Subject: Self-driving floor sweeper for our halls and yards

Hello,

We run factories, covered car parks and paved squares, and we sweep them with our own machines. We need an autonomous floor sweeper that a driver can also stand on and steer by hand, for areas it does not know yet. We expect to take 200 a year across our sites.

It should clean at least 4,000 m² an hour, overlaps and turns included, at no more than walking pace because people work around it. It must sweep right along walls and racking and must not trail dust. Our gates are 1.4 m wide, our goods lifts take 2.1 m with the driver's place ready for use, and some conveyors hang at 1.8 m. Without a driver it may weigh 600 kg. Ramps go up to 10 degrees.

A charge must last 5 hours. Our workshops are set up for 48 V, and charging is from an ordinary mains socket within 10 hours. It should hold at least 50 litres of litter, at about 0.7 kg a litre. Emptying must need no tools, and one person may lift no more than 25 kg.

Drivers weigh up to 120 kg. Somebody will also step on a front corner, so allow 800 N there. Now and then the machine will run into a 40 mm kerb. The halls reach 30 °C, with dust and splashing water, so the electrical equipment must meet IP54. Driverless working has to follow ISO 3691-4.

Our own fitters do all repairs, with ordinary hand tools. Brushes wear fastest, so changing them must not mean taking the drives apart. We would like few different spares.

Regards,
Fleet and Workshops

---

**1. What the hourly rate and the gates ask for**

At 1 m/s, a path 1.4 m wide gives 5,040 m²/h in theory. With a fifth lost to overlap and turns, that just makes 4,000. Brushes fixed at that width would fill the 1.4 m gate, so the sweeping width has to change.

Two side brushes, 472 mm across, sit on arms that swing 31.5 degrees. Parked, the machine is 1.27 m wide. Swung out, it sweeps 1.55 m, and the bristles reach about 190 mm beyond the guard, along a wall. Each brush still overlaps the end of the 700 mm roller by 46 mm, so its litter lands in the roller's path.

**2. Three wheels, with the litter between the rear two**

A steered wheel stands at the front and two driven wheels at the rear, on a 930 mm wheelbase. A driven axle with a differential would cross the space that the litter needs. Geared hub motors bolt to the outside of the frame instead and leave 720 mm clear between the side plates.

The worst climb is 10 degrees with driver, water and full bins, about 685 kg:
- Slope and 2% rolling resistance ask 1,300 N, or 1,300 × 0.15 / 2 = 97 N m a wheel.
- The motors give 80 N m continuously and 160 N m at peak.
- At 64 rpm a 300 mm wheel runs 1.0 m/s.

The 105 kg battery sits 505 mm ahead of the rear axle. Its 520 N m outweighs a driver in the middle of the platform (1,200 N × 0.367 m = 440 N m).

**3. Steering by wire**

The hand wheel stands 950 mm behind the fork, with battery and electrical box between. A mechanical link would have to pass both, and driverless work needs a steering motor anyway. So the hand wheel only turns an encoder. A 25 N m worm servo drives the fork through 24:72 teeth, good for about 70 N m. If the front wheel carries 2.5 kN, scrubbing it on the spot takes roughly 0.7 × 2,500 × 0.08 / 4 = 35 N m.

For kerbs I assume 13 kN at the axle, estimated for a 50 mm edge. At the kingpin's lower journal that is 13,000 × 0.195, about 2,500 N m, or roughly 205 MPa in 50 mm of S355. The 0.9 mm fillet there more than doubles it locally, so fatigue from repeated kerbs has to be worked out. The front wheel's two 6204 bearings take 6.5 kN each, about their static rating, so they are the weak link and must grow, say to 6304 (7.8 kN).

**4. A roller that throws over its top into two bins**

A 280 mm roller throws litter over its top, through two throats in the bulkhead. Each bin has a ramp, and the litter falls behind it. A single bin would weigh about 45 kg full. Two hold just under 60 litres together and weigh about 23 kg each. They are aluminium, stand in a sealed bay and touch no seal themselves. The bay's door comes off with two star knobs.

A fan draws the chamber and bay through a pleated filter. A mist nozzle on each side brush wets the floor ahead of the bristles.

**5. Brushes that follow the floor and can be changed**

A brush held at a fixed height loses the floor as it wears. Here the lift actuators' pins run in slots, so the brushes lie on the floor by their own weight: 130 N for the roller and 36 N for each side brush. Lifting the roller takes about 130 × 230 / 62 = 480 N from a 750 N actuator. The same actuator lifts the side brushes, which saves a spare.

A spring swings each side brush out and lets a wall push it back. Each gearbox plate has a spiral edge, so a frontal knock also turns the brush inward.

To change the roller, the fitter opens the left door and undoes four cover screws and one shoulder screw on the left, seen from the front. The idler arm comes off with its bearing, and the roller draws out through the side plate. Motor and belt stay in place on the right.

**6. A front corner that takes a foot**

The brush guard is 5 mm ABS, which would flex too far from its support alone. Two steel brackets under each corner, a short one of 6.35 mm and a long one of 8 mm, carry the foot into a shelf, and a stay hangs that shelf from the floor plate. All 800 N at the long one's tip give 800 × 134 / 463 = 232 MPa at its first screw hole. At 6.35 mm it would be 367 MPa, which just bends even S355. The short one sees at most 800 × 86 / 292 = 236 MPa. S235 would have no reserve, so both are S355. The lifted brush's gearbox clears the long one by about 3 mm unloaded. The foot bends its tip down 1.5 mm, and shelf twist and weld tolerances add to that, so the gap must be measured under load.

**7. Where the driver stands**

The platform folds up about two 16 mm pins. Down, its cheeks bear on the rear cross beam. One foot of 1,200 N in the middle of the 704 mm tread gives about 116 MPa. A driver stepping up loads mostly the rear lip, at roughly twice that, about 232 MPa. S235 would have no reserve, so the tread is S355. A presence mat and a sprung drive lever stop the machine when he steps off or lets go. Up there, anyone over 1.65 m would strike a 1.8 m conveyor with his head. In manual, the computer therefore stops the machine when the top lidar meets something lower than 2.1 m with a free way under it, 3 m ahead or nearer. From 1 m/s, with 0.3 s of reaction and 1 m/s², that takes 0.3 + 0.5 = 0.8 m. The driver can then only back away, and has to look behind him himself, because he stands in the lidar's view. The lidar looks up 15 degrees from 1.31 m, so nearer than 0.49 / 0.268 = 1.8 m it sees under a 1.8 m conveyor. The computer must therefore remember what the lidar met from farther off, on all sides, and stop for that in turns too. For a conveyor that close at the start, the driver has to look out himself until a sensor that looks steeply up is added. The stop has to be tested.

**8. Seeing people, and stopping**

A safety scanner in the front slot looks 20 degrees down. It meets something 200 mm high about 0.8 m ahead of the guard, and the floor at 1.36 m. A level scan at slot height would pass over a person lying down. A 10 degree ramp enters the 1.1 m field from 0.56 m off, so without a driver the machine would stop at its foot. It needs a separate field for ramps. Braking at 2.5 m/s² takes 0.2 m, or 0.3 m with reaction time. Where the field does not cover the path, as in reverse or tight turns, speed is limited to 0.3 m/s. That can still crush someone against a wall, so a second scanner must watch behind. In tight turns the front swings sideways, where its scan stays level at 0.58 m, too high for someone on the floor. Each side needs a low scanner too. Places for all three and the fields for tight turns have to be worked out: the bin door fills the tail up to 560 mm, just above it a scanner would meet the driver's knees, and the safety relay has at most one free input. The bumper strip stands only 6 mm proud and is a last resort.

**9. Power, boxes and cables**

Roller 800 W, fan 300 W, side brushes 180 W, traction on the level about 220 W and electronics about 150 W come to 1.65 kW. I budget 2 kW. The battery holds 48 V × 240 Ah = 11.5 kWh, which lasts 5.8 h. The 30 A charger needs 8 h plus the final taper.

Drivers, computer and safety relay share one sealed box above the battery, cooled by filtered air. Leads leave through entries that grip each cable. The wheel cables run inside the side plates and pass nothing that turns.

**10. Making it at 200 a year**

- Outer panels, guard and covers: vacuum-formed ABS, trimmed by router. Injection moulds do not pay at this volume. Forming asks for draft, round edges and an even wall.
- Frame: laser-cut plate and sawn square tube in S235, welded in a jig and powder coated.
- Pins, hubs, housings, kingpin and bushes: turned. Bores that welding would distort are finished afterwards.
- Bins: laser-cut and bent aluminium, welded.
- Water tank: rotationally moulded HDPE.
- Skirts and band: cut from rubber sheet.
- Bought: motors, actuators, battery, brushes, wheels, sensors, fan and filter.

**11. Assembly and access**

1. Weld and coat the frame. Press in bushes and grommets.
2. Fit steering housing, fork, gears and servo, then the hub motors.
3. Fit shaker, filter, bins and bay door.
4. Fit skirts, roller lift, arms, roller and belt.
5. Fit guard, band and side brushes. Set each brush's thrust pad to 0.5 mm with a feeler gauge.
6. Fit fan, charger, pump and tank.
7. Slide in the battery, all 105 kg of it, from a lift table on the right. Mount the electrical box.
8. Fit column, doors, front shells, turret and hood, then cowl, side shells and rear shell.
9. Fit hand wheel, rear wheels and platform.

Hood and side doors open for service. Safety sensors watch the hood and the bay door, which need no tool.

**12. Check against the brief**

The model below still lacks the larger front wheel bearings, the rear and side scanners and the fields for tight turns and ramps. All of them hold up its release.

| Target | Verdict |
|---|---|
| 4,000 m²/h | To be tested; 5,600 in theory |
| Along walls | Met, about 190 mm beyond the guard |
| No dust trail | To be tested |
| 1.4 m gate, 2.1 m lift, 1.8 m conveyor | Met: 1.27, 1.86 and 1.57 m; not under the conveyor with a driver aboard; whether drivers must pass there is still to be asked |
| 600 kg | Met: 480 kg planned; the pieces add up to about 503 kg, or 565 kg with water and full bins; to be weighed |
| 10 degree ramp | Short climbs met with a driver, 97 of 160 N m; driverless, not before the ramp field exists. Long climbs with a driver exceed the continuous 80 N m: motor heat to be calculated for the buyer's longest ramp, and tested |
| 5 h at 48 V | 5.8 h at the 2 kW budget, with the battery run flat; too little once it has aged below 87%, so its life must be reckoned from the real draw; to be tested |
| Charge within 10 h | 8 h plus taper, to be tested |
| 50 litres, 25 kg, no tools | Met: nearly 60 litres, 23 kg a bin |
| 120 kg driver | Met in the middle of the tread; one foot on its rear edge to be tested in S355 |
| 800 N on a corner | The brackets hold with all of it at either one's tip, at up to 236 MPa in S355; guard and shelf to be tested |
| 40 mm kerb | To be tested with larger front wheel bearings; the 6204 wheel bearings have no reserve |
| IP54 | Box and outside units chosen for it; to be tested assembled |
| ISO 3691-4 | Not met in reverse without the rear scanner, nor in tight turns without the side scanners and their fields; the rest to be tested |
| Brush change | Met, drives stay in place; each side brush hangs on three screws |
| Walking pace | Met, 1.0 m/s |
| Hand tools, 30 °C halls | To be tested |
| Few different spares | Partly: one actuator serves all three lifts, but the side brush gearmotors are handed |

Weak spots that stay open:
- A float switch stops the sweeping with about 4 of the tank's 21 litres left, before the pump draws air. The other 17 feed both nozzles, at 0.16 l/min, for about 1.8 hours, not five; five hours take two refills, if the buyer agrees, or a tank of about 52 litres.
- The outer panels only shed water, so the seals of the units behind them need proof.
- Charging needs someone to plug in the cord; the buyer must say who.

design.py (build123d, millimetres) builds the pieces and their assembly, and ends with product, the parts list, where each made piece names the folder of its shop programs. Its other words: bodies: what moves as one, the first standing still; joins: how the copies of a body hold; joints: a tree, each at 0 in the pose drawn; stops: copies that meet at the end of a range; loops: pins that close a linkage; couples: gears, screws, belts and cables; followers: pushed along until they touch; rolls: how it runs on the floor; springs: their two ends; cables: drawn only; order: each copy with the way it comes from, and how far; show: about six seconds of the product at work; along: threaded on before the wire is fixed; bends: pressed aside as the other moves; carries: the load of its use; yearly: how many are made in a year; spec: the ratings, loads, sizes and flows of such a product; drives: what moves each axis. Part 1 of 6:

FILE: design.py
import functools
import math

from build123d import *


SIDES = (-1, 1)  # left and right, seen from the front
HANDS = ((1, "left", -1), (2, "right", 1))

# ---- Skin
WALL, THICK_WALL = 4, 5  # formed ABS; skirt and guard take knocks
GAP, EDGE_GAP = 3, 0.5  # between panels; between a trimmed edge and the frame
SLOPE, SLOPE_Z = 20, 583  # scanning slot, waist and hood climb rearward; SLOPE_Z is the slot's roof at y = 0
RAKE, RAKE_Z = 10, 165  # skirt, band and guard climb less; RAKE_Z is the guard's rim at y = 0
ON_SLOPE = Pos(0, 0, SLOPE_Z) * Rot(SLOPE, 0, 0)
ON_RAKE = Pos(0, 0, RAKE_Z) * Rot(RAKE, 0, 0)
TRIM = 20  # a forming tool runs this far past the trim line
SIDE_X, SEAM_Y, TAIL_SEAM_Y, TAIL_Y, SILL_Z = 462, 405, 980, 1345, 200
SLOT_H = 55

# A crease is (half width, y of the nose, y where it is widest, fullness).
SKIRT_PLAN, FLARE_PLAN, WAIST_PLAN = (514, -156, 245, 2.3), (505, -143, 250, 2.34), (467, -4, 425, 3.75)
LIP_PLAN, RISER_FOOT_PLAN, RISER_TOP_PLAN = (457, 3, 425, 3.27), (434, 112, 425, 2.93), (430, 119, 425, 2.93)
SKIRT_Z, FLARE_Z = 77, 128  # on the rake
WAIST_Z, WAIST_RISE = 411, 8

# On the slope
DECK_Z, UPPER_SEAM_Y, HOOD_END_Y = 192, 490, 1110
BROW_PLAN, SHOULDER_PLAN, DECK_PLAN = (463, -6, 510, 2.9), (460, 78, 510, 2.75), (411, 131, 510, 2.8)
SHOULDER_Z, SHOULDER_RISE = 131, 6.5
HATCH_X, HATCH_Y, HATCH_R = 325, 205, 190
RECESS = [(2, 633, 75), (54, 657, 43), (25, 741, 47)]  # depth camera's recess, upright: y, z, half width
RECESS_R, WINDOW, WINDOW_DOWN = 6, (80, 19), 24
SONAR_X, SONAR_Z, SONAR_D = (193, 224), 657, 20
REAR_SONAR, FLANK_SONAR = (322, 600), (1040, 450)  # x and z; y and z
EYE_Y, EYE_D = 48, 20  # docking sensor on the shoulder: it finds the parking place, where the cord is plugged in by hand
HOOD_RIM_PLAN, HOOD_TOP_PLAN = (408, 120, 520, 2.8), (359, 266, 520, 2.9)
HOOD_Z, HOOD_NOSE_Y, HOOD_FALL, HOOD_R = 285, 234, 1.5, 9000
RIDGE_X, RIDGE_H, RIDGE_FLANK, RIDGE_CROWN = (182, 250), 22, 42, 9
NOTCH, STRIKER_PITCH, STRIKER_Z = (872, 139, 21), 30, 265
HOOD_CORNER_X = 380  # from here outward the hood's rear corners are cut off at 45 degrees
HOOD_SEAL, HOOD_SEAL_PROUD = (11, 4), 4  # wide and high; how far it shows round the rim

# On the rake
GUARD_RIM = [(0, -176), (160, -171), (310, -155), (440, -129), (525, -90), (568, -25), (578, 65), (561, 165), (527, 255), (498, 330)]
GUARD_H, GUARD_LIP, GUARD_END_Y, GUARD_FOOT_X = 36, 15, 310, 474
BAND_NOSE_Y, BAND_ARCS = -135, ((860, 16), (342, 96))  # outer face: (radius, degrees)
BAND_T, BAND_H, BAND_SCREW_Z, BAND_SCREW_PITCH = 3, SKIRT_Z - GUARD_H - GAP, 19, 218

# Turret, console and doors
LIDAR_Y, TURRET_Z, TURRET_TOP, TURRET_R, TURRET_TAPER, TURRET_FLANK = 885, 1110, 1243, 97, 28, 27
CAMERA_Z, CAMERA_HOLE = 1184, 66
COWL_END_Y = 1150
CONSOLE_Z, CONSOLE_FALL, TAIL_DRAFT, TAIL_R = 1168, 10, 3, 70
ON_CONSOLE = Pos(0, TAIL_SEAM_Y, CONSOLE_Z) * Rot(-CONSOLE_FALL, 0, 0)
LEAN_Z, LEAN = 975, 10  # above this the sides lean inward
DOOR_X, DOOR_DEEP, SIDE_DEEP, PAN_DRAFT, HINGE_GAP = 468, 34, 75, 3, 9

# ---- Stock
T15, T23, T3, T5, T6, T8, T10, T13, T19 = 1.52, 2.28, 3.04, 4.76, 6.35, 8, 9.53, 12.7, 19.05
TUBE, BEAM, TUBE_WALL, TUBE_R, BAR = 25.4, 50.8, 3, 4, 19.05
BEND_R = {T15: 2, T23: 2.5, T3: 3.5, T5: 6, T6: 8, T8: 10}
CLEAR = {3: 3.4, 4: 4.5, 5: 5.5, 6: 6.6, 8: 9, 10: 11, 12: 13.5}
PITCH = {3: 0.5, 4: 0.7, 5: 0.8, 6: 1, 8: 1.25, 10: 1.5, 12: 1.75, 16: 2, 19: 1, 20: 1.5, 22: 1.5, 32: 1.5}
PIN_D, PIN_HOLE, PIN_GRIPS = 9.95, 10.2, {"short": 23.6, "long": 38.6, "strut": 42.7, "pedal": 39.8}
B6204, B32010, SHAFT_SEAL = (20, 47, 14), (50, 80, 20), (60, 80, 8)  # bore, outside, width
BUSH, SMALL_BUSH, SHAFT_BUSH = (22, 28, 35, 12), (10.1, 14, 20, 10), (32, 38, 46, 12)  # bore, seat, flange, length
BUSH_FLANGE, BARB = 2, 0.7
PRESS, SOFT_PRESS, K6, N7, SQUEEZE = 0.07, 0.15, 0.012, -0.02, 0.4  # on the diameter: bronze and acetal bushes, bearing journals, bearing seats, rubber
HEADS = {"cap": {3: (5.5, 3, 2.5), 4: (7, 4, 3), 5: (8.5, 5, 4), 6: (10, 6, 5), 8: (13, 8, 6)}, "button": {4: (7.6, 2.2, 2.5), 5: (9.5, 2.75, 3), 6: (10.5, 3.3, 4)}}  # across, high, key
NUTS = {5: (8, 4.7, 6.2), 6: (10, 5.2, 7), 8: (13, 6.8, 9.2), 10: (16, 8.4, 11.4), 12: (18, 10.8, 14.4), 16: (24, 14.8, 19.6), 20: (30, 10, 10)}  # flats, hexagon's height, in all
WELD_NUTS = {4: (9, 3.5, 6), 5: (10, 4, 7), 6: (11, 5, 8), 8: (14, 6.5, 10.5), 12: (19, 10, 14.8)}  # DIN 929: flats, height, centring collar
PILOT = {d: collar + 0.1 for d, (_, _, collar) in WELD_NUTS.items()}  # the hole that takes the collar
RIVET_NUT, RIVET_SEAT = (9, 13.9, 6.5), 0.6  # M6: hole, length, thread; depth of the countersink for its head

# ---- Frame
FRAME_X, FRAME_FRONT, FRAME_REAR, CLEARANCE = 360, 376, 1338, 70  # inside of the side plates
FLOOR_Z, FLOOR_X, BULKHEAD_Y, FILTER_Z = 400, 406, 880, 560
FLOOR_TOP, FILTER_TOP = FLOOR_Z + T6, FILTER_Z + T3
BEAM_X, BEAM_FRONT, BEAM_BACK, REAR_BEAM_Z, STEER_BEAM_YS = 215, 60, 560, 105, (136, 324)
THROAT, THROAT_Z = (292, 110), 340  # one for each bin
CHAMBER = [(570, CLEARANCE), (570, 262), (708, FLOOR_Z)]
FLOOR_NOSE = [(190, 35, 200), (345, 105, 100), (FLOOR_X, 200, 100)]
POST_X, POST_YS = 353, (SEAM_Y + TUBE / 2, BULKHEAD_Y + TUBE / 2, TAIL_Y - WALL - TUBE / 2)
TOP_RAIL, TOP_RAIL_Z, BOW_Y, BOW_R = (430, 1095), DECK_Z - WALL - TUBE / 2, 180, 210  # on the slope; the bow carries the deck round the hatch
DECK_SCREW_Y, BOW_SCREWS = 465, [(s * x, y) for x, y in ((POST_X, 405), (100, BOW_Y)) for s in SIDES]
DECK_SCREWS = [*[(s * POST_X, DECK_SCREW_Y) for s in SIDES], *BOW_SCREWS]
SLOT_RAIL_Y, SLOT_SCREW_YS, ROOF_END_Y, WAIST_RAIL_Z, PILLAR_YS = 275, (300, 400), 425, 55, (560, 740, 920)
BOX_RAIL_Z, CONSOLE_RAIL_Z, CONSOLE_POST, TAIL_SCREW_ZS = 712, 947, (120, 1150), (610, 755, 900)
PILLAR_L, SHELF_W, GUARD_SCREW_RUNS, STAY_Y = SIDE_X - WALL - POST_X - TUBE / 2, 32, (60, 170, 270, 590, 640, 695, 750), 326
# A foot on the guard's corner goes through two steel brackets into a web of the shelf, which a stay hangs from the floor plate.
CORNER_RUN, CORNER_W, CORNER_STAY_X, BRACKET_W, BRACKET_KNEE, BRACKET_TAIL, BRACKET_SCREWS = 425, 74, 360, 50, 4, 56, (22, 44)
GUARD_BRACKETS = {"short": (340, 64, 14, T6), "long": (505, 112, 9, T8)}  # run along the band, reach beyond it, fall in degrees, thickness
HOOP_IN = BAND_T + T6
HINGE_X, HINGE_R, HINGE_ZS, HINGE_L, HINGE_SCREW_X, HINGE_PITCH, DOOR_OPEN = 474, 4.5, (410, 640), 60, 443, 24, 95
LOCK_Y, LOCK_Z, LOCK_D, LOCK_FLATS, LOCK_REACH = 935, 670, 19, 16, 31.5
KEEPER_X, DOOR_PAD = DOOR_X - LOCK_REACH + 0.2 + T3, (20, 30, 35)  # the pad presses the lock's tongue onto the keeper
FLOOR_WAYS = [(-300, 375), (300, 375), (140, 425), (-386, 535)]  # cable grommets in the floor
WHEEL_WAYS, WHEEL_WAY_D, HUB_GLAND = [(s * 345, 985) for s in SIDES], 20, (22, 20)  # each wheel's cable runs inside the side plate, to a gland on its motor's pilot

# ---- Wheels and steering
WHEEL_R, TYRE_W, STEER_Y, AXLE_Y, HUB_PCD, WHEEL_PCD, STEER_RANGE = 150, 80, 230, 1160, 100, 112, 75
FORK_W, FORK_Z, CROWN_BAR, WHEEL_HUB_W, HUB_MOTOR_L = 106, 310, 101.6, 80, 79
AXLE_HEAD, AXLE_FLATS = (30, 8), 24
# A 50 kerb at 1 m/s puts 13 kN on the axle: 2510 N m and 205 MPa in the kingpin's lower journal, and 45 kN on its bearing (88 static).
LOWER_CONE_Z, UPPER_CONE_Z, CROWN_BORE, KINGPIN_FILLET = 345, 429, 56, 0.9
HOUSING_D, HOUSING_FLANGE, HOUSING_PCD = 100, 144, 124
MODULE, GEAR_TEETH, PINION_TEETH, GEAR_W, GEAR_HUB, BACKLASH = 2.5, 72, 24, 20, 9, 0.12
SERVO_Y, SERVO_Z, SERVO_BOLTS, SERVO_FEET = STEER_Y + MODULE * (GEAR_TEETH + PINION_TEETH) / 2, 474, 64, (220, 60)
GEAR_COVER, GEAR_COVER_Z, GEAR_PILLARS = [(106, 126), (106, 258), (30, 394)], 464.5, [(s * 82, 148) for s in SIDES]
GEAR_COVER_HOLES = ((STEER_Y, 46), (SERVO_Y, 70))  # round the kingpin's nuts, and to let the pinion in
WHEEL_Y, WHEEL_Z, COLUMN_TILT, COLUMN_L, COLUMN_D, COLUMN_TUBE, COLUMN_PCD = 1180, 1406, 42, 290, 58, 225, 74
HAND_WHEEL_R, RIM_R, COLUMN_SPIGOT, ENCODER_D, FELT_RING = 153, 17, 10, 46.8, (46, 58, 12)
THUMB_REST_AT, THUMB_REST_R = (96, -44), 16
ON_COLUMN = Pos(0, WHEEL_Y, WHEEL_Z) * Rot(-COLUMN_TILT, 0, 0) * Pos(0, 0, -COLUMN_L)

# ---- Side brushes
BRUSH_R, BRUSH_H, BRUSH_TILT, TUFTS, BRUSH_PCD = 236, 62, 3, 60, 76
KNUCKLE_X, KNUCKLE_Y, ARM_L, ARM_PARKED, SWING = 360, 325, 283, 8, 31.5  # swung out, the brushes sweep 1550
BOSS_Z, BOSS_L, SPINDLE_D, SPINDLE_FLATS, ARM_PIN_Z, GEARBOX_Z, GEARBOX_BOLTS = 372, 60, 21.9, 17, 115, 72, 58
LIFT_TOP, LIFT_EYE, LIFT_TRAVEL = (-34, 341), (-160, 172), 28  # a brush is swung in before the last third of its lift, to clear the guard
LIFT_L, LIFT_WAY = math.dist(LIFT_TOP, LIFT_EYE), Vector(0, LIFT_EYE[0] - LIFT_TOP[0], LIFT_EYE[1] - LIFT_TOP[1]).normalized()
# Each arm hangs on its actuator's pin in a slot. To sweep, the pin runs LIFT_SLACK down the slot, and the brush lies on the floor with 36 N of its own weight.
LIFT_SLACK, LIFT_SLOT, ACTUATOR_L, CLEVIS_DEEP = 9, 28, 125, 47  # the bristle tips follow the floor and their wear 29 down and 60 up
LEVER_Z, LEVER_L, LEVER_W, LEVER_ANGLE, PUSH_R, SPRING_R = BOSS_Z + BOSS_L + BUSH_FLANGE + 0.1, 115, 24, 16, 70, 40
PUSHER_Y, PUSHER_FEET, SPRING_ANCHOR, SPRING_Z, SPRING_GROOVE_D = 105, (52, 120), (342, 140), 463, 8
LEVER_GIVE, LEVER_STOP_R, LEVER_STOP_H = 4, 44, 42  # a wall may push a parked brush so many degrees further in
OUTER_STOP_R, CHEEK_Y, BOSS_D, BOSS_SHOULDER = 106, 18, 38, 47
HEEL_R, HEEL_GAP, HEEL_PLAY, HEEL_BOLTS = 45, 0.5, 4, [(400, 155), (428, 155)]  # the heel's pad slides HEEL_PLAY each way, and is set to a feeler gauge on the finished frame
SPINDLE_Z, ARM_BOSS_L = 150, 21
# Each gearbox plate is a fender. Its edge is a spiral about the knuckle, so a knock from the front swings the brush inward against its spring (friction to 0.48).
FENDER_R, FENDER_ANGLES, FENDER_LEAD, FENDER_X = 328, (8, -30), 26, 66  # radius at the first angle; degrees outward from the arm; how far it stands out beside the gearbox
NOZZLE_AT, NOZZLE_TURN, NOZZLE_DIP, NOZZLE_LEAF, NOZZLE_UP = (95, -70), 15, 25, 32, 23  # on the fender, inboard: it wets the floor ahead of the bristles at any swing
ON_BRUSH = Pos(0, -ARM_L, BRUSH_R * math.sin(math.radians(BRUSH_TILT))) * Rot(BRUSH_TILT, 0, 0)  # from the knuckle's axis
SPRING = {"wire": 3.5, "outer": 26, "active_coils": 28, "free_length": 151.5}  # 150 N swung out, 235 N parked

# ---- Roller
ROLLER_Y, ROLLER_R, ROLLER_L, ROLLER_PIVOT, MOTOR_AT, MOTOR_PCD = 720, 140, 700, (490, 150), (497, 279), 90
MOTOR_IN, MOTOR_OUT, MOTOR_WINDOW, MOTOR_WINDOW_AT = 16, 20, (182, 138), (480, 280)  # the motor slides in to take the belt, and out to tension it
ROLLER_ARM_X, CUP_D, CUP_PCD, CUP_HOLE, CUP_SINK = 380.6, 88, 68, 8.5, (15, 8)  # each cup shifts 1.25 on its screws, to level the roller
# The crank hangs on its actuator's pin in a slot, and the roller lies on the floor with 130 N of its own weight: it follows 25 down and 25 up.
CROSS_SHAFT_D, CRANK_X, ROLLER_EYE, ROLLER_LIFT_LEAN, ROLLER_TRAVEL, ROLLER_SLACK, ROLLER_SLOT = 31.75, 290, (552, 158), 6, 14, 7, 14
BEARING_X, ARM_HUB_X, ARM_HUB_D, ARM_HUB_L, ARM_BOLT, SPIGOT_D, SPIGOT_L = ROLLER_ARM_X + T10, FRAME_X + T6 + BUSH_FLANGE + 0.5, 50, 40, 31, 50, 25
ROLLER_PLAY, SPONGE_T, HUB_FLANGE, TOOTH_L = 4.5, 6, (62, 6), 70  # a sponge washer takes up the play at each end of the roller
ARM_HUBS = [(-1, ARM_HUB_X), (1, ARM_HUB_X), (-1, CRANK_X - T10 / 2 - ROLLER_ARM_X + ARM_HUB_X)]  # idler arm, drive arm, crank: side, inner end
PULLEY_DS, BELT_X, BELT_SPAN = (56, 160), BEARING_X + 27, math.dist(MOTOR_AT, (ROLLER_Y, ROLLER_R))
BELT_LEAN = math.degrees(math.asin((PULLEY_DS[1] - PULLEY_DS[0]) / 2 / BELT_SPAN))
BELT_ANGLE = math.degrees(math.atan2(ROLLER_R - MOTOR_AT[1], ROLLER_Y - MOTOR_AT[0]))
BELT_COVER_ZS, BELT_PILLARS = (-16.8, 14.5), [(68, -9), (150, 30)]  # from the belt's plane and the motor's axis
FLAP_T, FLAP_TOP, FLAP_SCREW_Z, FLAP_XS, SKIRT_YS = 4, 100, 86, (-320, -160, 0, 160, 320), (595, 675, 765, 845)
FLAP_PLAY, FLAP_FOOT, SLIT = 0.5, 3, (4, 55, 60, 11)  # slits let litter in: width, height, pitch, count
ROLLER_WAY, COVER_SCREWS = ROLLER_R + 4, [(556, 86), (892, 86), (860, 240), (585, 250)]  # the roller is drawn out through the left side plate
SHAFT_SLOT, SHAFT_SLOT_Z, HUB_NECK, END_SEAL = (110, 44), 154, 26, (84, 126, 2)  # each hub's neck rises and falls in a slot, between the lips of a slit seal

# ---- Bin, filter, water, pedal and hood fittings
# Two open bins stand side by side in a sealed bay and touch no seal. Each weighs 2.7 kg, and 23 kg full, and is carried by a bar at each end.
BIN_W, BIN_PLAY, BIN_YS, BIN_Z, BIN_TOP, BIN_FRONT_Z, BIN_REAR_Z, BIN_LIP = 308, 1, (883, 1313), 168, 530, 280, 450, (10, 10)
BIN_X = T3 / 2 + BIN_PLAY + BIN_W / 2
HANDLE_YS, HANDLE_Z, HANDLE_WALL, GUIDE_H = (960, 1270), 505, 1.6, 12
# Litter glances up a lip behind the throat and a ramp in the bin, and falls behind them: 59 litres in all. What slides back down the ramp drops through the gap at its foot.
LIP_RISE, LIP_L, RAMP, RAMP_FOOT, RAMP_TOP = 35, 76, 42, (975, 316), 445
BAY_END_Y, MOUTH, BIN_SEAL, BIN_DOOR = 1318, (626, 372), (12, 9), (698, 408, 18)
MOUTH_Z, KNOB_X, KNOB_STUD = BIN_Z + MOUTH[1] / 2, MOUTH[0] / 2 + 10, 12  # two star knobs seat the door on their weld nuts, with its hollow seal squeezed by 28% (85 N)
BIN_DOOR_Y, LEDGE_Z = BAY_END_Y + WELD_NUTS[8][1], MOUTH_Z - BIN_DOOR[1] / 2
FILTER_Y, FILTER, FILTER_FLANGE, FILTER_BOLTS, PLENUM, EARTH_AT = 1095, (560, 330, 90), 2.5, (584, 280), (620, 360, 170), (-55, 152)
FAN_X, FAN_PCD, CHARGER_X, VENT_Z, VENT = 110, 270, -175, 790, (150, 8, 16, 7)  # vent slots: length, width, pitch, count
TANK, TANK_Y, TANK_Z, TANK_WALL, TANK_R, STRAP_X, STRAP_PITCH = (400, 210, 280), 330, 575, 4, 25, 225, 110
FILLER_D, FILLER_H, OUTLET = 64, 24, (-65, 44)
FLOAT_AT, FLOAT_D = (-140, 54), 20  # the float switch sits just above the outlet, so that the pump draws no air
TANK_PLAY, TANK_PAD, TANK_PAD_GAP = 2.5, (200, 20, 15), 10  # the moulding may be 1% large or small: pads in the straps take that up
PUMP, PUMP_AT, VALVE, VALVE_AT, HOSE_WAY = (110, 56, 60), (-105, 95), (44, 36, 60), (100, 95), (165, 95)
SHAKER, SHAKER_WAY, SHAKER_BAR, BUFFER, BUFFER_Y, BUFFER_SQUEEZE, PLEAT_TOP = (80, 46, 50), (-55, -140), (50, 128, 163), (20, 20), 151, 0.5, 84
PEDAL_PIN, PEDAL_START, PEDAL_END, PEDAL_TOP, PEDAL_X, CATCH = (1372, 140), 1388, 1666, 140, 352, (-36, 6)
PEDAL_HOLE, PEDAL_BOSS, MAT, MAT_LEAD, MAT_WAY = 16, (32, 25), (600, 250, 6), (-200, 1450), (940, 125)
HOOD_PIN, HOOD_OPEN, RIB_X, RIB_T, CATCH_H = (1017, 1135), 35, 315, 10, 16
# Shut, the hood's weight (17.6 N m) beats the struts (13), and the catch (76) the seal (24); open, the struts (21.6) beat the weight (16.3).
STRUT_TOP, STRUT_Y, STRUT_X, STRUT_NECK = (780, 1087), 620, 331.7, 60  # each strut's foot stands on a waist rail, so far up the slope

# ---- Electrics
BATTERY, BATTERY_Y, BATTERY_BOLTS, BATTERY_FOOT, BATTERY_PLAY = (620, 400, 275), 655, (648, 300), 672, 1
POLE, MAIN_FUSE_L = (326, 30, 205), 20  # the face of the plus pole, on the pack
BOX, BOX_Y, BOX_BOLTS, BOX_FLANGE, LID_SEAL = (600, 400, 130), 660, (200, 360), 30, (12, 6)
LID_SCREWS = [(x, s * (BOX[1] / 2 + BOX_FLANGE - 8)) for x in (-270, -90, 90, 270) for s in SIDES]
ENTRY_Z, ENTRY_D, ENTRY_PCD = 88, 50, 30  # sealed cable entries
# Filtered air crosses the box from the computer to the drivers, and a second fan blows it into the body: 140 W in a hall at 30 C give 47 C in the box.
COOLER, COOLER_BORE, COOLER_BOLTS, COOLER_HUB, COOLER_MAT = (92, 25), 88, 82.5, 37, 12  # side and depth of the fan; depth of the filter's cassette
BOX_COOLER_AT, BODY_COOLER_AT = (-10, 68), (-250, 890)  # y and z on the box's side walls; x and z on the rear shell
BOX_Z, MOUNTING_PLATE = BOX_RAIL_Z + TUBE / 2, (584, 384)
BOARD, BOARD_AT, BOARD_BOLTS, STANDOFF = (130, 76, 1.6), (-195, 62), (120, 66), 8
UNITS = {  # size, then where each stands in the electrical box
    "Computer": ((160, 120, 55), [(-195, -125)]), "Safety relay": ((160, 45, 50), [(-195, -22)]), "Network switch": ((110, 60, 28), [(-195, 152)]),
    "Actuator driver": ((120, 64, 30), [(0, -153)]), "Converter": ((140, 70, 45), [(0, -76)]), "Fuse block": ((170, 50, 35), [(0, -6)]), "Contactor": ((70, 55, 60), [(-45, 56), (57, 56)]),
    "Standby fuses": ((110, 36, 35), [(0, 112)]), "Sonar controller": ((120, 45, 28), [(0, 162)]), "Motor driver": ((130, 54, 42), [(200, -155 + 62 * k) for k in range(6)])}
CHARGER, EAR = (170, 250, 80), 7
# The front lidar hangs flat on the slot's roof and scans down the slope: it meets a lying person (200 high) from 1.35 to 0.8 m ahead of the guard.
FRONT_LIDAR_Y, FRONT_LIDAR_D, FRONT_LIDAR_H, FRONT_LIDAR_SCREWS = 50, 76, 80, [(s * 26, 0) for s in SIDES]
ON_SCANNER, SCANNER_HOLE = ON_SLOPE * Pos(0, FRONT_LIDAR_Y), FRONT_LIDAR_D + 4
LIDAR_D, SEAT_D, SEAT_H, SEAT_PCD, LIDAR_PCD, BEACON_Z, BEACON_D, BEACON_LEAD = 122, 184, 20, 60, 150, 1364, 140, (26, 985)
CAMERA_Y, MAST_Y, CAMERA_D, CAMERA_PITCH = 768, 830, 52, 68
STOP_AT, KEY_AT, ISOLATOR_AT, SCREEN_AT, SCREEN = (-330, 270), (-330, 190), (-330, 100), (320, 170), (110, 180)  # on the console
CONTROLS_AT, CONTROL_PIN_Z, CONTROL_THROW = [(-175, 290), (-240, 290)], 7, 25  # drive lever and brake lever
PANEL_HOLES = [STOP_AT, KEY_AT, ISOLATOR_AT, *CONTROLS_AT]
SOCKET_AT, PANEL_DEEP, ARCH_R = (-175, 790), 40, 168
DEPTH_CAMERA, DEPTH_FOOT_Y, LIDAR_FLANGE, LIGHTS = (90, 25, 28), 160, 4, [(120, 52, 9), (262, 95, 26), (375, 190, 55)]  # light bars: x, y, degrees
BOX_WAY_X, BOX_WAY_Y, BUMPER = 265, 110, (6, 4, 6)  # the bumper strip: proud of the guard's rim, below it, above it
# Hood and bin door open without a tool, so a safety sensor watches each: one looks at the hood's steel striker, one at the aluminium door.
SENSOR_D, SENSOR_PITCH, SENSOR_L, SENSOR_THREAD_L, SENSOR_FLATS, SENSOR_HOLE, SENSOR_LEAD_D = 12, 1, 60, 42, 17, 12.5, 4
HOOD_SENSOR_Y, HOOD_SENSOR_GAP, SENSOR_LUG_W = 218, 3, 28  # on the slope; the gap leaves room to push the catch open
BIN_SENSOR_Z, BIN_SENSOR_GAP, SENSOR_WAY = 450, 0.8, (335, 1215)
OUTPUTS, OUTPUT_PITCH, SUPPLY_AT, CONTROL_AT = ("pump", "valve", "lights", "shaker", "beacon"), 20, (-40, -27), (20, -30)  # on the output board
OUTPUT_AT = {name: ((k - 2) * OUTPUT_PITCH, 28) for k, name in enumerate(OUTPUTS)}


LOW = (Align.CENTER, Align.CENTER, Align.MIN)
HIGH = (Align.CENTER, Align.CENTER, Align.MAX)
CUT, KEEP = Mode.SUBTRACT, Mode.INTERSECT


def sin(a):
    return math.sin(math.radians(a))


def cos(a):
    return math.cos(math.radians(a))


def tan(a):
    return math.tan(math.radians(a))


def facing(origin, way, x=None):
    """A place whose z points the given way."""
    return Plane(origin=origin, z_dir=way, x_dir=x or ((0, 1, 0) if abs(Vector(way).X) > 0.999 else Vector(1, 0, 0) - Vector(way) * Vector(way).X)).location


def corners(w, h, x=0, y=0):
    return [(x + a * w / 2, y + b * h / 2) for a in SIDES for b in SIDES]


def ring(d, count, start=0):
    return [(d / 2 * cos(start + 360 * k / count), d / 2 * sin(start + 360 * k / count)) for k in range(count)]


def mirrored(half):
    return [*half, *[(-p[0], *p[1:]) for p in half[::-1] if p[0]]]


def outline(points):
    """A sketch through (x, y) or (x, y, corner radius)."""
    turn = sum(a[0] * b[1] - a[1] * b[0] for a, b in zip(points, [*points[1:], points[0]]))
    with BuildSketch() as shape:
        Polygon(*[p[:2] for p in points][::1 if turn > 0 else -1], align=None)
        for x, y, r in (p for p in points if len(p) > 2):
            fillet(shape.vertices().sort_by_distance((x, y, 0))[0], r)
    return shape.sketch


def oval(plan, back):
    """Half of a crease seen from above, from the nose back to y = back."""
    half, nose, widest, full = plan
    ys = [nose + (back - nose) * (k / 9) ** 2.2 for k in range(10)]
    return [(half * max(1 - abs((y - widest) / (widest - nose)) ** full, 0) ** (1 / 2.2), y) for y in ys]


def crease(half, z, rise=0, count=33):
    """Evenly spaced points round the nose, on a plane that is z high at y = 0 and climbs rearward."""
    curve = Edge.make_spline([Vector(x, y) for x, y in [*[(-x, y) for x, y in half[:0:-1]], *half]])
    return [Vector(p.X, p.Y, z + p.Y * tan(rise)) for p in (curve @ (k / (count - 1)) for k in range(count))]


def nose_body(creases, blends, inset=0):
    """A solid lofted through creases, from a level foot up to a flat deck. Each crease after the first is blended; inset gives the room inside a wall."""
    count, middle = len(creases[0]), (creases[-1][0] + creases[-1][-1]) / 2
    runs = []
    for k, station in enumerate(zip(*creases, [middle] * count)):
        run = [(station[0], station[1] - station[0])]
        for before, corner, after, row, blend in zip(station, station[1:], station[2:], creases[1:], blends):
            along = (row[min(k + 1, count - 1)] - row[max(k - 1, 0)]).normalized()
            a, b = (leg * (blend / leg.cross(along).length) for leg in (before - corner, after - corner))
            run += [(corner + a * (1 - t) ** 2 + b * t * t, b * t - a * (1 - t)) for t in (0, 0.3, 0.5, 0.7, 1)]
        runs.append(run)
    sections = []
    for level in zip(*runs):
        points = []
        for k, (point, up) in enumerate(level):
            along = level[min(k + 1, count - 1)][0] - level[max(k - 1, 0)][0]
            step = up.cross(along).normalized() * inset
            points.append(point + step - along * (step.Y / along.Y if k in (0, count - 1) else 0) - up * (0 if sections else step.Z / up.Z))
        sections.append(Wire([Edge.make_spline(points, parameters=list(range(count)))]))
    belts = [Shell.make_loft(wires, ruled=len(wires) == 2) for k in range(0, len(sections) - 1, 5) for wires in (sections[k:k + 2], sections[k + 1:k + 6])]
    chords = [Edge.make_line(wire @ 1, wire @ 0) for wire in (sections[0], sections[-1])]
    rims = [[*sections[0].edges(), chords[0]], [*sections[-1].edges(), chords[1]], [*chords, *[e for belt in belts for e in belt.edges() if (e @ 0.5).Y > middle.Y - 1]]]
    return Solid(Shell([*[face for belt in belts for face in belt.faces()], *[Face(Wire(rim)) for rim in rims]]))


def hollow(outer, inner, *trims):
    """The wall between two bodies, trimmed by planes and open toward them."""
    for plane in trims:
        outer, inner = outer.split(plane), inner.split(plane)
    lies_on = lambda face, plane: face.geom_type == GeomType.PLANE and abs(plane.to_local_coords(face.center()).Z) < 1e-4
    skin = [f for body in (outer, inner) for f in body.faces() if not any(lies_on(f, plane) for plane in trims)]
    for plane in trims:
        rim, mouth = (next(f for f in body.faces() if lies_on(f, plane)) for body in (outer, inner))
        skin += rim.cut(mouth).faces()
    return Solid(Shell(skin))


def spot(body, start, way):
    """The place where a line first meets a body, with z pointing out of it."""
    point, normal = min(body.find_intersection_points(Axis(start, way)), key=lambda hit: (hit[0] - Vector(start)).length)
    return facing(point, normal)


def bores(places, d, deep=None):
    """Holes along z in the part being built: right through, or so deep each way from their places."""
    with Locations(*places):
        Cylinder(d / 2, 2 * (deep or 1500), mode=CUT)


def block(x, y, z, r=0, mode=Mode.ADD):
    """A block between these limits in the part being built, its upright edges rounded; one number is a centred width."""
    (x0, x1), (y0, y1), (z0, z1) = (v if isinstance(v, tuple) else (-v / 2, v / 2) for v in (x, y, z))
    with BuildSketch(Plane.XY.offset(z0)) as base, Locations(((x0 + x1) / 2, (y0 + y1) / 2)):
        RectangleRounded(x1 - x0, y1 - y0, r) if r else Rectangle(x1 - x0, y1 - y0)
    extrude(base.sketch, amount=z1 - z0, mode=mode)


def barrel(d, start, end, place=Pos(), mode=Mode.ADD):
    """A cylinder along the z of a place, in the part being built."""
    with Locations(place * Pos(0, 0, start)):
        Cylinder(d / 2, end - start, align=LOW, mode=mode)


def spun(points, mode=Mode.ADD):
    """Revolves (radius, z) points about z, in the part being built."""
    revolve(Plane.XZ * outline(points), Axis.Z, mode=mode)


def stepped(outside, inside=(), edge=0.5):
    """The half section of a turned piece. Steps are (diameter, z where it ends), from z = 0; every outer corner is chamfered."""
    def run(steps, out):
        points, start = [], 0
        for k, (d, end) in enumerate(steps):
            for z, way, other in ((start, 1, k - 1), (end, -1, k + 1)):
                rise = (d - steps[other][0]) / 2 * out if 0 <= other < len(steps) else 9
                points += [(d / 2 - out * edge, z), (d / 2, z + way * edge)][::way] if rise > 2.1 * edge else [(d / 2, z)]
            start = end
        return points
    return run(outside, 1) + (run(inside, -1)[::-1] if inside else [(0, outside[-1][1]), (0, 0)])


def folded(path, t):
    """The section of a sheet t thick that is bent along a path; the metal lies to the left of the path."""
    points = [Vector(p) for p in path]
    ways = [(b - a).normalized() for a, b in zip(points, points[1:])]
    near, far = [], []
    for p, a, b in zip(points, [ways[0], *ways], [*ways, ways[-1]]):
        q = p + Vector(-a.Y - b.Y, a.X + b.X) * (t / (1 + a.dot(b)))
        turn = a.cross(b).Z
        near.append((p.X, p.Y, BEND_R[t] + t * (turn > 0))[:2 + (abs(turn) > 1e-6)])
        far.append((q.X, q.Y, BEND_R[t] + t * (turn < 0))[:2 + (abs(turn) > 1e-6)])
    return outline(near + far[::-1])


def hat(half, high, foot, t):
    """A hat section standing on its feet: inside half width, inside height, and how far out the feet reach."""
    return folded([(-foot, 0), (-half, 0), (-half, high), (half, high), (half, 0), (foot, 0)], t)


def tube(size, length, start=0, end=0):
    """Square tube along z in the part being built; start and end bevel its ends about x."""
    block(size, size, (-size, length + size), TUBE_R)
    block(size - 2 * TUBE_WALL, size - 2 * TUBE_WALL, (-size, length + size), TUBE_R - TUBE_WALL, CUT)
    split(bisect_by=Plane(Rot(start, 0, 0)))
    split(bisect_by=Plane(Pos(0, 0, length) * Rot(end, 0, 0)), keep=Keep.BOTTOM)


def keyseat(d, width, deep, start, end):
    """A round-ended keyseat on the +x side of a shaft."""
    with BuildSketch(Plane.YZ.offset(d / 2 - deep)) as seat, Locations((0, (start + end) / 2)):
        SlotOverall(end - start, width, rotation=90)
    extrude(seat.sketch, amount=d, mode=CUT)


def out_x(side, x, y=0, z=0):
    """A place on the left or right side, its z pointing outward and its y upward."""
    return facing((side * x, y, z), (side, 0, 0), (0, side, 0))


def across(x, t=0):
    """The left and right places of an upright plate, drawn in y and z, whose inner face is x from the middle."""
    return [Plane.YZ.offset(-x - t).location, Plane.YZ.offset(x).location]


def upright(y):
    """The place of a plate, drawn in x and z, whose rear face is at y."""
    return Plane.XZ.offset(-y).location


FLIP, ALONG_X, ALONG_Y, FORWARD = Rot(180, 0, 0), Rot(0, 90, 0), Rot(-90, 0, 0), Rot(90, 0, 0)


# ---------------------------------------------------------------- Skin
@functools.cache
def lower_body(inset=0):
    back = SEAM_Y + TRIM
    floor = SLOPE_Z - SLOT_H / cos(SLOPE)
    levels = [(SKIRT_PLAN, RAKE_Z + SKIRT_Z - 60, 0), (FLARE_PLAN, RAKE_Z + FLARE_Z / cos(RAKE), RAKE), (WAIST_PLAN, WAIST_Z, WAIST_RISE),
              (LIP_PLAN, floor, SLOPE), (RISER_FOOT_PLAN, floor, SLOPE), (RISER_TOP_PLAN, SLOPE_Z, SLOPE)]
    return nose_body([crease(oval(plan, back), z, rise) for plan, z, rise in levels], (8, 4, 14, 8, 13), inset)


def recess(grow):
    """The pocket that the depth camera looks out of: a floor and an overhanging back between two splayed cheeks."""
    (y0, z0, x0), (y1, z1, x1), (y2, z2, x2) = RECESS
    with BuildPart() as pocket:
        with BuildSketch(Plane.YZ):
            Polygon((2 * y0 - y1, 2 * z0 - z1), (y1, z1), (2 * y2 - y1, 2 * z2 - z1), (2 * y0 - y1, 2 * z2 - z1), align=None)
            if grow:
                offset(amount=grow, kind=Kind.INTERSECTION)
        extrude(amount=2 * x0, both=True)
        for s in SIDES:
            cheek = Vector(s * (x0 - x1), y0 - y1, z0 - z1).cross(Vector(s * (x2 - x1), y2 - y1, z2 - z1)) * s
            split(bisect_by=Plane(origin=(s * x1, y1, z1), z_dir=cheek).offset(-grow))
        fillet([e for e in pocket.edges() if e.bounding_box().max.Y > y1 - 1], 3 + grow)
    return pocket.part.moved(ON_SLOPE.inverse())


@functools.cache
def upper_body(inset=0):
    levels = [(BROW_PLAN, -TRIM, 0), (SHOULDER_PLAN, SHOULDER_Z, SHOULDER_RISE), (DECK_PLAN, DECK_Z, 0)]
    body = nose_body([crease(oval(plan, UPPER_SEAM_Y + TRIM), z, rise) for plan, z, rise in levels], (10, 4), inset).cut(recess(inset)).solid()
    brow = body.faces().filter_by(lambda f: f.bounding_box().size.Z > SHOULDER_Z).sort_by(SortBy.AREA)[-1]
    return body.fillet(RECESS_R - 0.75 * inset, [e for e in brow.edges() if all(abs(v.X) < 90 for v in e.vertices())])


def hood_height(x, y):
    """The hood's top: a long arc, with a crowned ridge that widens rearward and fades out at the nose."""
    run = y - HOOD_NOSE_Y
    half = RIDGE_X[0] + (RIDGE_X[1] - RIDGE_X[0]) * run / (HOOD_END_Y - HOOD_NOSE_Y)
    ridge = (1 - math.tanh((abs(x) - half) * 3 / RIDGE_FLANK)) / 2 * (RIDGE_H + RIDGE_CROWN * (1 - (x / half) ** 2))
    return HOOD_Z - run * tan(HOOD_FALL) - run ** 2 / (2 * HOOD_R) + ridge * (1 + math.tanh(run / 110 - 0.8)) / 2


def hood_point(x, y, inset):
    normal = Vector(hood_height(x - 0.5, y) - hood_height(x + 0.5, y), hood_height(x, y - 0.5) - hood_height(x, y + 0.5), 1).normalized()
    return Vector(x, y, hood_height(x, y)) - normal * inset


@functools.cache
def hood_body(inset=0):
    back, low, high = HOOD_END_Y + TRIM, DECK_Z + GAP - TRIM, HOOD_Z + 32
    rim, top = ([*[row[0] + Vector(0, (back - row[0].Y) * k / 8) for k in (8, 6, 4, 2, 1, 0.5)], *row, *[row[-1] + Vector(0, (back - row[0].Y) * k / 8) for k in (0.5, 1, 2, 4, 6, 8)]]
                for row in (crease(oval(plan, plan[2]), z, count=21) for plan, z in ((HOOD_RIM_PLAN, low), (HOOD_TOP_PLAN, high))))
    knots = [sum((b - a).length for a, b in zip(rim[:k], rim[1:])) for k in range(len(rim))]
    walls = []
    for row in (rim, top):
        normals = [(b - a).cross(row[min(k + 1, len(row) - 1)] - row[max(k - 1, 0)]).normalized() for k, (a, b) in enumerate(zip(rim, top))]
        points = [p + Vector(n.X, n.Y) * (inset / (1 - n.Z ** 2)) for p, n in zip(row, normals)]
        walls.append(Wire([Edge.make_spline(points, parameters=knots), Edge.make_line(points[-1], points[0])]))
    across = [s * x for s in SIDES for x in (30, 90, 135, 162, 180, 192, 202, 212, 222, 232, 244, 262, 290, 340, 430)[::s]]
    roofs = []
    for k in range(19):
        y = 100 + (back - 90) * k / 18
        shift = (RIDGE_X[1] - RIDGE_X[0]) * ((y - HOOD_NOSE_Y) / (HOOD_END_Y - HOOD_NOSE_Y) - 0.5)
        points = [hood_point(x + shift * sin(180 * x / across[-1]), y, inset) for x in across]
        points = [Vector(p.X, y, p.Z) for p in points] if k in (0, 18) else points
        feet = [points[-1], Vector(across[-1], y, low - 10), Vector(across[0], y, low - 10), points[0]]
        roofs.append(Wire([Edge.make_spline(points, parameters=across), *[Edge.make_line(a, b) for a, b in zip(feet, feet[1:])]]))
    with BuildPart() as hood:
        add(Solid.make_loft(walls, ruled=True))
        add(Solid.make_loft(roofs), mode=KEEP)
        fillet(max((e for e in hood.edges() if e.center().Z > HOOD_Z - 10), key=lambda e: e.length), 16 - inset)
    return hood.part


def band_plan(inset):
    """What the band encloses, so far inside its outer face."""
    (r1, a1), (r2, a2) = BAND_ARCS
    with BuildSketch() as plan:
        with BuildLine():
            front = CenterArc((0, BAND_NOSE_Y + r1), r1 - inset, -90 - a1, 2 * a1)
            right, left = JernArc(front @ 1, front % 1, r2 - inset, a2), JernArc(front @ 0, -(front % 0), r2 - inset, -a2)
            Line(right @ 1, left @ 1)
        make_face()
    return plan.sketch


def on_band(run, inset=0, z=0):
    """The place so far along the band from its middle, with z pointing outward."""
    x, y, turned, left = 0, BAND_NOSE_Y, 0, abs(run)
    for r, most in BAND_ARCS:
        a = min(most, math.degrees(left / r))
        x, y, turned, left = x + r * (sin(turned + a) - sin(turned)), y + r * (cos(turned) - cos(turned + a)), turned + a, left - r * math.radians(a)
    s = math.copysign(1, run)
    return facing((s * (x - inset * sin(turned)), y + inset * cos(turned), z), (s * sin(turned), -cos(turned), 0), (0, 0, 1))


@functools.cache
def guard_body(inset=0):
    back = GUARD_RIM[-1][1]
    lip = [(x * 0.985, back - (back - y) * 0.985) for x, y in GUARD_RIM]
    foot = [tuple(on_band(run, -2).position)[:2] for run in range(0, 720, 100)]
    return nose_body([crease([(x * 1.012, back - (back - y) * 1.012) for x, y in GUARD_RIM], -TRIM), crease(lip, GUARD_LIP), crease([*foot, (GUARD_FOOT_X, back)], GUARD_H)], (12, 8), inset)


def turret_plan(r, back):
    """A round nose about the lidar, with straight flanks that spread rearward."""
    tip = LIDAR_Y - r / sin(TURRET_FLANK)
    return outline([(0, tip, r), ((back - tip) * tan(TURRET_FLANK), back), (-(back - tip) * tan(TURRET_FLANK), back)])


def turret_body(inset=0):
    high = TURRET_TOP - TURRET_Z + TRIM
    with BuildPart() as turret:
        with BuildSketch(Plane.XY.offset(TURRET_TOP - high)):
            add(turret_plan(TURRET_R + high * tan(TURRET_TAPER) - inset / cos(TURRET_TAPER), TAIL_SEAM_Y + 110))
        extrude(amount=high - inset, taper=TURRET_TAPER)
        fillet(turret.edges().group_by(Axis.Z)[-1], 8 - inset)
    return turret.part


def cowl_plan(grow, front):
    """The cowl's top, grown all round; it is as wide as the turret at their seam."""
    half = (TURRET_R + (TAIL_SEAM_Y - LIDAR_Y) * sin(TURRET_FLANK)) / cos(TURRET_FLANK) + grow
    return outline(mirrored([(half, front), (half, COWL_END_Y + grow, 60 + grow)]))


def cowl_body(inset=0):
    high, taper = TURRET_TOP - TURRET_Z + TRIM, TURRET_TAPER + 3
    with BuildPart() as cowl:
        with BuildSketch(Plane.XY.offset(TURRET_TOP - high)):
            add(cowl_plan(high * tan(taper) - inset / cos(taper), TAIL_SEAM_Y - 120))
        extrude(amount=high - inset, taper=taper)
        fillet(cowl.edges().group_by(Axis.Z)[-1], 8 - inset)
    return cowl.part


def tail_body(inset=0):
    front = TAIL_SEAM_Y - 4 * TRIM
    with BuildPart() as tail:
        with BuildSketch(Plane.XY.offset(SILL_Z - TRIM)):
            add(outline(mirrored([(DOOR_X - inset, front), (DOOR_X - inset - (TAIL_Y - inset - front) * tan(TAIL_DRAFT), TAIL_Y - inset, TAIL_R - inset)])))
        extrude(amount=LEAN_Z - SILL_Z + TRIM - inset * tan(LEAN / 2))
        extrude(tail.faces().sort_by(Axis.Z)[-1], amount=CONSOLE_Z - LEAN_Z + TRIM, taper=LEAN)
        split(bisect_by=Plane(ON_CONSOLE).offset(-inset), keep=Keep.BOTTOM)
        fillet([e for e in tail.faces().sort_by(Axis.Z)[-1].edges() if e.center().Y > TAIL_SEAM_Y], 24 - inset)
        split(bisect_by=Plane.XZ.offset(TRIM - TAIL_SEAM_Y), keep=Keep.BOTTOM)
    return tail.part


def pan(points, deep, inset, lean=0):
    """A side panel with a return all round, its face on z = 0; points outline that face."""
    with BuildPart() as panel:
        with BuildSketch(Plane.XY.offset(-deep - TRIM)) as foot:
            add(outline(points))
            offset(amount=(deep + TRIM) * tan(PAN_DRAFT) - inset, kind=Kind.INTERSECTION)
            fillet(foot.vertices(), 16 - inset)
        extrude(amount=deep + TRIM - inset, taper=PAN_DRAFT)
        if lean:
            split(bisect_by=Plane(Pos(0, LEAN_Z) * Rot(-lean, 0, 0)).offset(-inset), keep=Keep.BOTTOM)
        fillet([e for e in panel.edges() if e.bounding_box().min.Z > -deep and not (lean and e.bounding_box().size.Y < 0.01)], 8 - inset)
    return panel.part


def sloped(y, z):
    """Upright y and z of a point on the slope."""
    return y * cos(SLOPE) - z * sin(SLOPE), SLOPE_Z + y * sin(SLOPE) + z * cos(SLOPE)


def slope_z(y, z=0):
    """The height at y of a plane that lies z over the slot's roof."""
    return SLOPE_Z + y * tan(SLOPE) + z / cos(SLOPE)


def side_body(side, inset=0):
    back, top = TAIL_SEAM_Y - GAP - 2, DECK_Z - 3
    return pan([(side * y, z) for y, z in (sloped(UPPER_SEAM_Y + GAP + 1.5, 2), (back, slope_z(back, 2)), (back, slope_z(back, top)), sloped(UPPER_SEAM_Y + GAP + 1.5, top))], SIDE_DEEP, inset, LEAN)


def door_body(side, inset=0):
    front, back = SEAM_Y + HINGE_GAP + 1, TAIL_SEAM_Y - GAP - 2
    return pan([(side * y, z) for y, z in ((front, SILL_Z), (back, SILL_Z), (back, slope_z(back, -GAP - 1)), (front, slope_z(front, -GAP - 1)))], DOOR_DEEP, inset)


def hatch_plan():
    return outline(mirrored([(HATCH_X, HATCH_Y, HATCH_R), (HATCH_X, UPPER_SEAM_Y + 2 * TRIM)]))


def on_window():
    """The middle of the depth camera's window, z pointing out."""
    _, (y1, z1, _), (y2, z2, _) = RECESS
    down = Vector(0, y1 - y2, z1 - z2).normalized()
    return ON_SLOPE.inverse() * facing(Vector(0, y2, z2) + down * WINDOW_DOWN, (0, down.Z, -down.Y))


@functools.cache
def sonar_places():
    start = [(ON_SLOPE.inverse() * Pos(s * x, -100, SONAR_Z)).position for s in SIDES for x in SONAR_X]
    return [spot(upper_body(), p, (0, cos(SLOPE), -sin(SLOPE))) for p in start]


def tail_sonar_places():
    """Left flank, left rear, right flank, right rear."""
    y, z = FLANK_SONAR
    x = DOOR_X - (y - TAIL_SEAM_Y + 4 * TRIM) * tan(TAIL_DRAFT)
    return [p for s in SIDES for p in (facing((s * x, y, z), (s * cos(TAIL_DRAFT), sin(TAIL_DRAFT), 0)), facing((s * REAR_SONAR[0], TAIL_Y, REAR_SONAR[1]), (0, 1, 0)))]


@functools.cache
def eye_place():
    return spot(upper_body(), (ON_SLOPE.inverse() * Pos(0, EYE_Y, 1000)).position, (0, -sin(SLOPE), -cos(SLOPE)))


@functools.cache
def striker_place():
    return spot(hood_body(), (0, 0, STRIKER_Z), (0, 1, 0))


def guard_screws(z):
    return [Pos(on_band(s * run, (HOOP_IN + SHELF_W) / 2, z).position) for s in SIDES for run in GUARD_SCREW_RUNS]


def bracket_places(kind, z):
    """Left and right on the band, x pointing outward."""
    return [facing(p.position, (0, 0, 1), Plane(p).z_dir) for p in (on_band(s * GUARD_BRACKETS[kind][0], 0, z) for s in SIDES)]


def bracket_screws(z, under=0):
    """At height z, or under brackets whose tops are at z."""
    return [p * Pos(-inset, 0, -under * GUARD_BRACKETS[kind][3]) for kind in GUARD_BRACKETS for p in bracket_places(kind, z) for inset in BRACKET_SCREWS]


def corner_webs():
    """A chord across each corner, inside the hoop."""
    with BuildSketch() as webs:
        for s in SIDES:
            add(outline([tuple((on_band(s * CORNER_RUN, inset) * Pos(0, along)).position)[:2] for along, inset in mirrored([(200, 0), (200, CORNER_W)])]))
        add(band_plan(HOOP_IN + 1), mode=KEEP)
    return webs.sketch


def guard_opening():
    with BuildSketch() as opening:
        add(band_plan(SHELF_W))
        add(corner_webs(), mode=CUT)
    return opening.sketch


def door_screws(side):
    """On the inside of the door's front return, in the door's own frame, z pointing into the door."""
    deep = DOOR_X - HINGE_SCREW_X
    y = SEAM_Y + HINGE_GAP + 1 - deep * tan(PAN_DRAFT) + WALL / cos(PAN_DRAFT)
    return [facing((side * y, z + s * HINGE_PITCH / 2, -deep), (side * cos(PAN_DRAFT), 0, -sin(PAN_DRAFT)), (0, 1, 0)) for z in HINGE_ZS for s in SIDES]


def cowl_notch():
    return cowl_plan((TURRET_TOP - TURRET_Z) * tan(TURRET_TAPER + 3) - 4, TAIL_SEAM_Y - TRIM)


def bin_mouth():
    half = BIN_DOOR[0] / 2 + 4
    return outline(mirrored([(half, SILL_Z - TRIM), (half, FILTER_TOP, 8)]))


def lock_hole():
    """Two flats keep a cam lock's barrel from turning."""
    with BuildSketch() as hole:
        Circle(LOCK_D / 2 + 0.2)
        Rectangle(2 * LOCK_D, LOCK_FLATS + 0.4, mode=KEEP)
    return hole.sketch


def cooler_screws():
    return corners(COOLER_BOLTS, COOLER_BOLTS)


def vent_slots():
    """The suction fan's outlet and the cooling fan's inlet."""
    length, width, pitch, count = VENT
    with BuildSketch() as slots:
        with Locations((FAN_X, VENT_Z)), GridLocations(0, pitch, 1, count):
            SlotOverall(length, width)
        with Locations(BODY_COOLER_AT):
            Circle(COOLER_BORE / 2)
    return slots.sketch

def make_lower_front_shell():
    with BuildPart() as shell:
        add(hollow(lower_body(), lower_body(THICK_WALL), Plane(ON_RAKE).offset(SKIRT_Z), Plane.XZ.offset(EDGE_GAP - SEAM_Y)))
        extrude(ON_SLOPE * hatch_plan(), amount=2 * WALL, both=True, mode=CUT)
        bores([ON_SLOPE * Pos(s * POST_X, y) for s in SIDES for y in SLOT_SCREW_YS] + [ON_SLOPE * Pos(s * 20, DEPTH_FOOT_Y) for s in SIDES], 7, 2 * WALL)
        barrel(SCANNER_HOLE, -FRONT_LIDAR_H, 0, ON_SCANNER, CUT)
    return shell.part


def make_upper_front_shell():
    with BuildPart() as shell:
        add(hollow(upper_body(), upper_body(WALL), Plane.XY, Plane.XZ.offset(-UPPER_SEAM_Y)))
        extrude(Pos(0, 0, DECK_Z) * hatch_plan(), amount=2 * WALL, both=True, mode=CUT)
        with BuildSketch(Plane(on_window())):
            RectangleRounded(*WINDOW, 3.5)
        extrude(amount=WALL + 1, both=True, mode=CUT)
        bores(sonar_places(), SONAR_D, 2 * WALL)
        bores([eye_place()], EYE_D, 2 * WALL)
        bores([(*p, DECK_Z) for p in DECK_SCREWS], 7, 2 * WALL)
    return shell.part


def hood_notch():
    """Clears the turret, which the hood meets at a slant."""
    nose, r, flank = NOTCH
    tip, end = nose + r - r / sin(flank), HOOD_END_Y + TRIM
    return outline([(0, tip, r), ((end - tip) * tan(flank), end), (-(end - tip) * tan(flank), end)])


def hood_corner(side):
    """The cut that ends the hood's wall short, so that it swings clear of the console's edge."""
    return [(side * (HOOD_CORNER_X + run), HOOD_END_Y - run) for run in (-TRIM, 2 * TRIM)]


def make_hood():
    with BuildPart() as hood:
        add(hollow(hood_body(), hood_body(WALL), Plane.XY.offset(DECK_Z + GAP), Plane.XZ.offset(-HOOD_END_Y)))
        extrude(hood_notch(), amount=2 * HOOD_Z, mode=CUT)
        bores([striker_place() * Pos(s * STRIKER_PITCH / 2, 0) for s in SIDES], CLEAR[5], 2 * WALL)
        for inner, outer in map(hood_corner, SIDES):
            extrude(outline([inner, outer, (outer[0], inner[1])]), amount=HOOD_Z, mode=CUT)
    return hood.part


def make_brush_guard():
    with BuildPart() as guard:
        add(hollow(guard_body(), guard_body(THICK_WALL), Plane.XY, Plane.XZ.offset(-GUARD_END_Y)))
        extrude(guard_opening(), amount=2 * GUARD_H, dir=(0, 0, 1), mode=CUT)
        bores(guard_screws(GUARD_H) + bracket_screws(GUARD_H), 7, 2 * THICK_WALL)
    return guard.part


def make_turret():
    with BuildPart() as turret:
        add(turret_body())
        block(600, (0, TAIL_SEAM_Y - GAP), (TURRET_Z + EDGE_GAP, TURRET_TOP + 1), mode=KEEP)
        add(turret_body(WALL), mode=CUT)
        barrel(CAMERA_HOLE, 0, MAST_Y, Pos(0, 0, CAMERA_Z) * ALONG_Y, CUT)
        bores([(x, LIDAR_Y + y) for x, y in ring(SEAT_PCD, 3, -90)], 7)
        bores([(0, LIDAR_Y)], 30)
    return turret.part


def column_slot():
    end = WHEEL_Y - (WHEEL_Z - TURRET_TOP) * tan(COLUMN_TILT) + 44
    return outline(mirrored([(33, TAIL_SEAM_Y - TRIM), (33, end, 30)]))


def make_column_cowl():
    with BuildPart() as cowl:
        add(cowl_body())
        block(600, (TAIL_SEAM_Y, TAIL_Y), (TURRET_Z + EDGE_GAP, TURRET_TOP + 1), mode=KEEP)
        add(cowl_body(WALL), mode=CUT)
        extrude(column_slot(), amount=TURRET_TOP + 1, mode=CUT)
        bores([(s * CONSOLE_POST[0], CONSOLE_POST[1] - 60) for s in SIDES], 7)
    return cowl.part


def make_column_seal():
    """Lies on cowl and turret, against the lidar's seat, and shuts the slot round the column."""
    y = WHEEL_Y - (WHEEL_Z - TURRET_TOP - BAND_T / 2) * tan(COLUMN_TILT)
    with BuildPart() as seal:
        block(96, (TAIL_SEAM_Y - 10, y + 58), (0, BAND_T), 8)
        barrel(SEAT_D + 0.2, 0, BAND_T, Pos(0, LIDAR_Y), CUT)
        with BuildSketch(), Locations((0, y)):
            Ellipse(COLUMN_D / 2, COLUMN_D / 2 / cos(COLUMN_TILT))
        extrude(amount=BAND_T, mode=CUT)
        bores([BEACON_LEAD], 3)
    return seal.part


def make_rear_shell():
    with BuildPart() as shell:
        add(tail_body())
        block(1000, (TAIL_SEAM_Y, TAIL_Y + 1), (SILL_Z, TURRET_TOP), mode=KEEP)
        add(tail_body(WALL), mode=CUT)
        extrude(Pos(0, 0, LEAN_Z) * cowl_notch(), amount=300, mode=CUT)
        extrude(upright(TAIL_Y + 1) * (bin_mouth() + vent_slots()), amount=2 * WALL, mode=CUT)
        barrel(2 * ARCH_R, -500, 500, Pos(0, AXLE_Y, WHEEL_R) * ALONG_X, CUT)
        with BuildSketch(Plane(ON_CONSOLE)), Locations(SCREEN_AT):
            RectangleRounded(*SCREEN, 8)
        extrude(amount=2 * WALL, both=True, mode=CUT)
        bores([ON_CONSOLE * Pos(p) for p in PANEL_HOLES], 22.5, 2 * WALL)  # IEC 60947-5-1 panel holes
        bores(tail_sonar_places(), SONAR_D, 2 * WALL)
        bores([upright(TAIL_Y) * Pos(SOCKET_AT)], 33, 2 * WALL)
        bores([upright(TAIL_Y) * Pos(BODY_COOLER_AT) * Pos(p) for p in cooler_screws()], CLEAR[4], 2 * WALL)
        bores([upright(TAIL_Y) * Pos(s * POST_X, z) for s in SIDES for z in TAIL_SCREW_ZS], 7, 2 * WALL)
    return shell.part


def side_shell(side):
    with BuildPart() as shell:
        add(side_body(side))
        split(bisect_by=Plane.XY.offset(-SIDE_DEEP))
        add(side_body(side, WALL), mode=CUT)
        bores([(side * sloped(y, WAIST_RAIL_Z)[0], sloped(y, WAIST_RAIL_Z)[1]) for y in PILLAR_YS], 7)
    return shell.part


def door(side):
    with BuildPart() as panel:
        add(door_body(side))
        split(bisect_by=Plane.XY.offset(-DOOR_DEEP))
        add(door_body(side, WALL), mode=CUT)
        extrude(Pos(side * LOCK_Y, LOCK_Z) * lock_hole(), amount=2 * WALL, both=True, mode=CUT)
        bores(door_screws(side), CLEAR[4], 2 * WALL)
    return panel.part


def make_left_side_shell():
    return side_shell(-1)


def make_right_side_shell():
    return side_shell(1)


def make_left_door():
    return door(-1)


def make_right_door():
    return door(1)


def band_screws(inset=0):
    return [on_band(k * BAND_SCREW_PITCH, inset, BAND_SCREW_Z) for k in range(-3, 4)]


def band_strip(inset, t):
    """A strip t wide that follows the band, so far inside it."""
    (r1, a1), (r2, a2) = BAND_ARCS
    runs = [math.radians(v) for v in (r1 * a1, r1 * a1 + r2 * a2 / 2, r1 * a1 + r2 * a2)]
    edges = [[on_band(run, v).position for run in (*[-r for r in runs[::-1]], 0, *runs)] for v in (inset, inset + t)]
    with BuildSketch() as strip:
        with BuildLine():
            for points in edges:
                for k in (0, 2, 4):
                    ThreePointArc(*points[k:k + 3])
            for k in (0, -1):
                Line(edges[0][k], edges[1][k])
        make_face()
    return strip.sketch


def make_band():
    with BuildPart() as band:
        extrude(band_strip(0, BAND_T), amount=BAND_H, dir=(0, 0, 1))
        bores(band_screws(), CLEAR[6], 10)
    return band.part
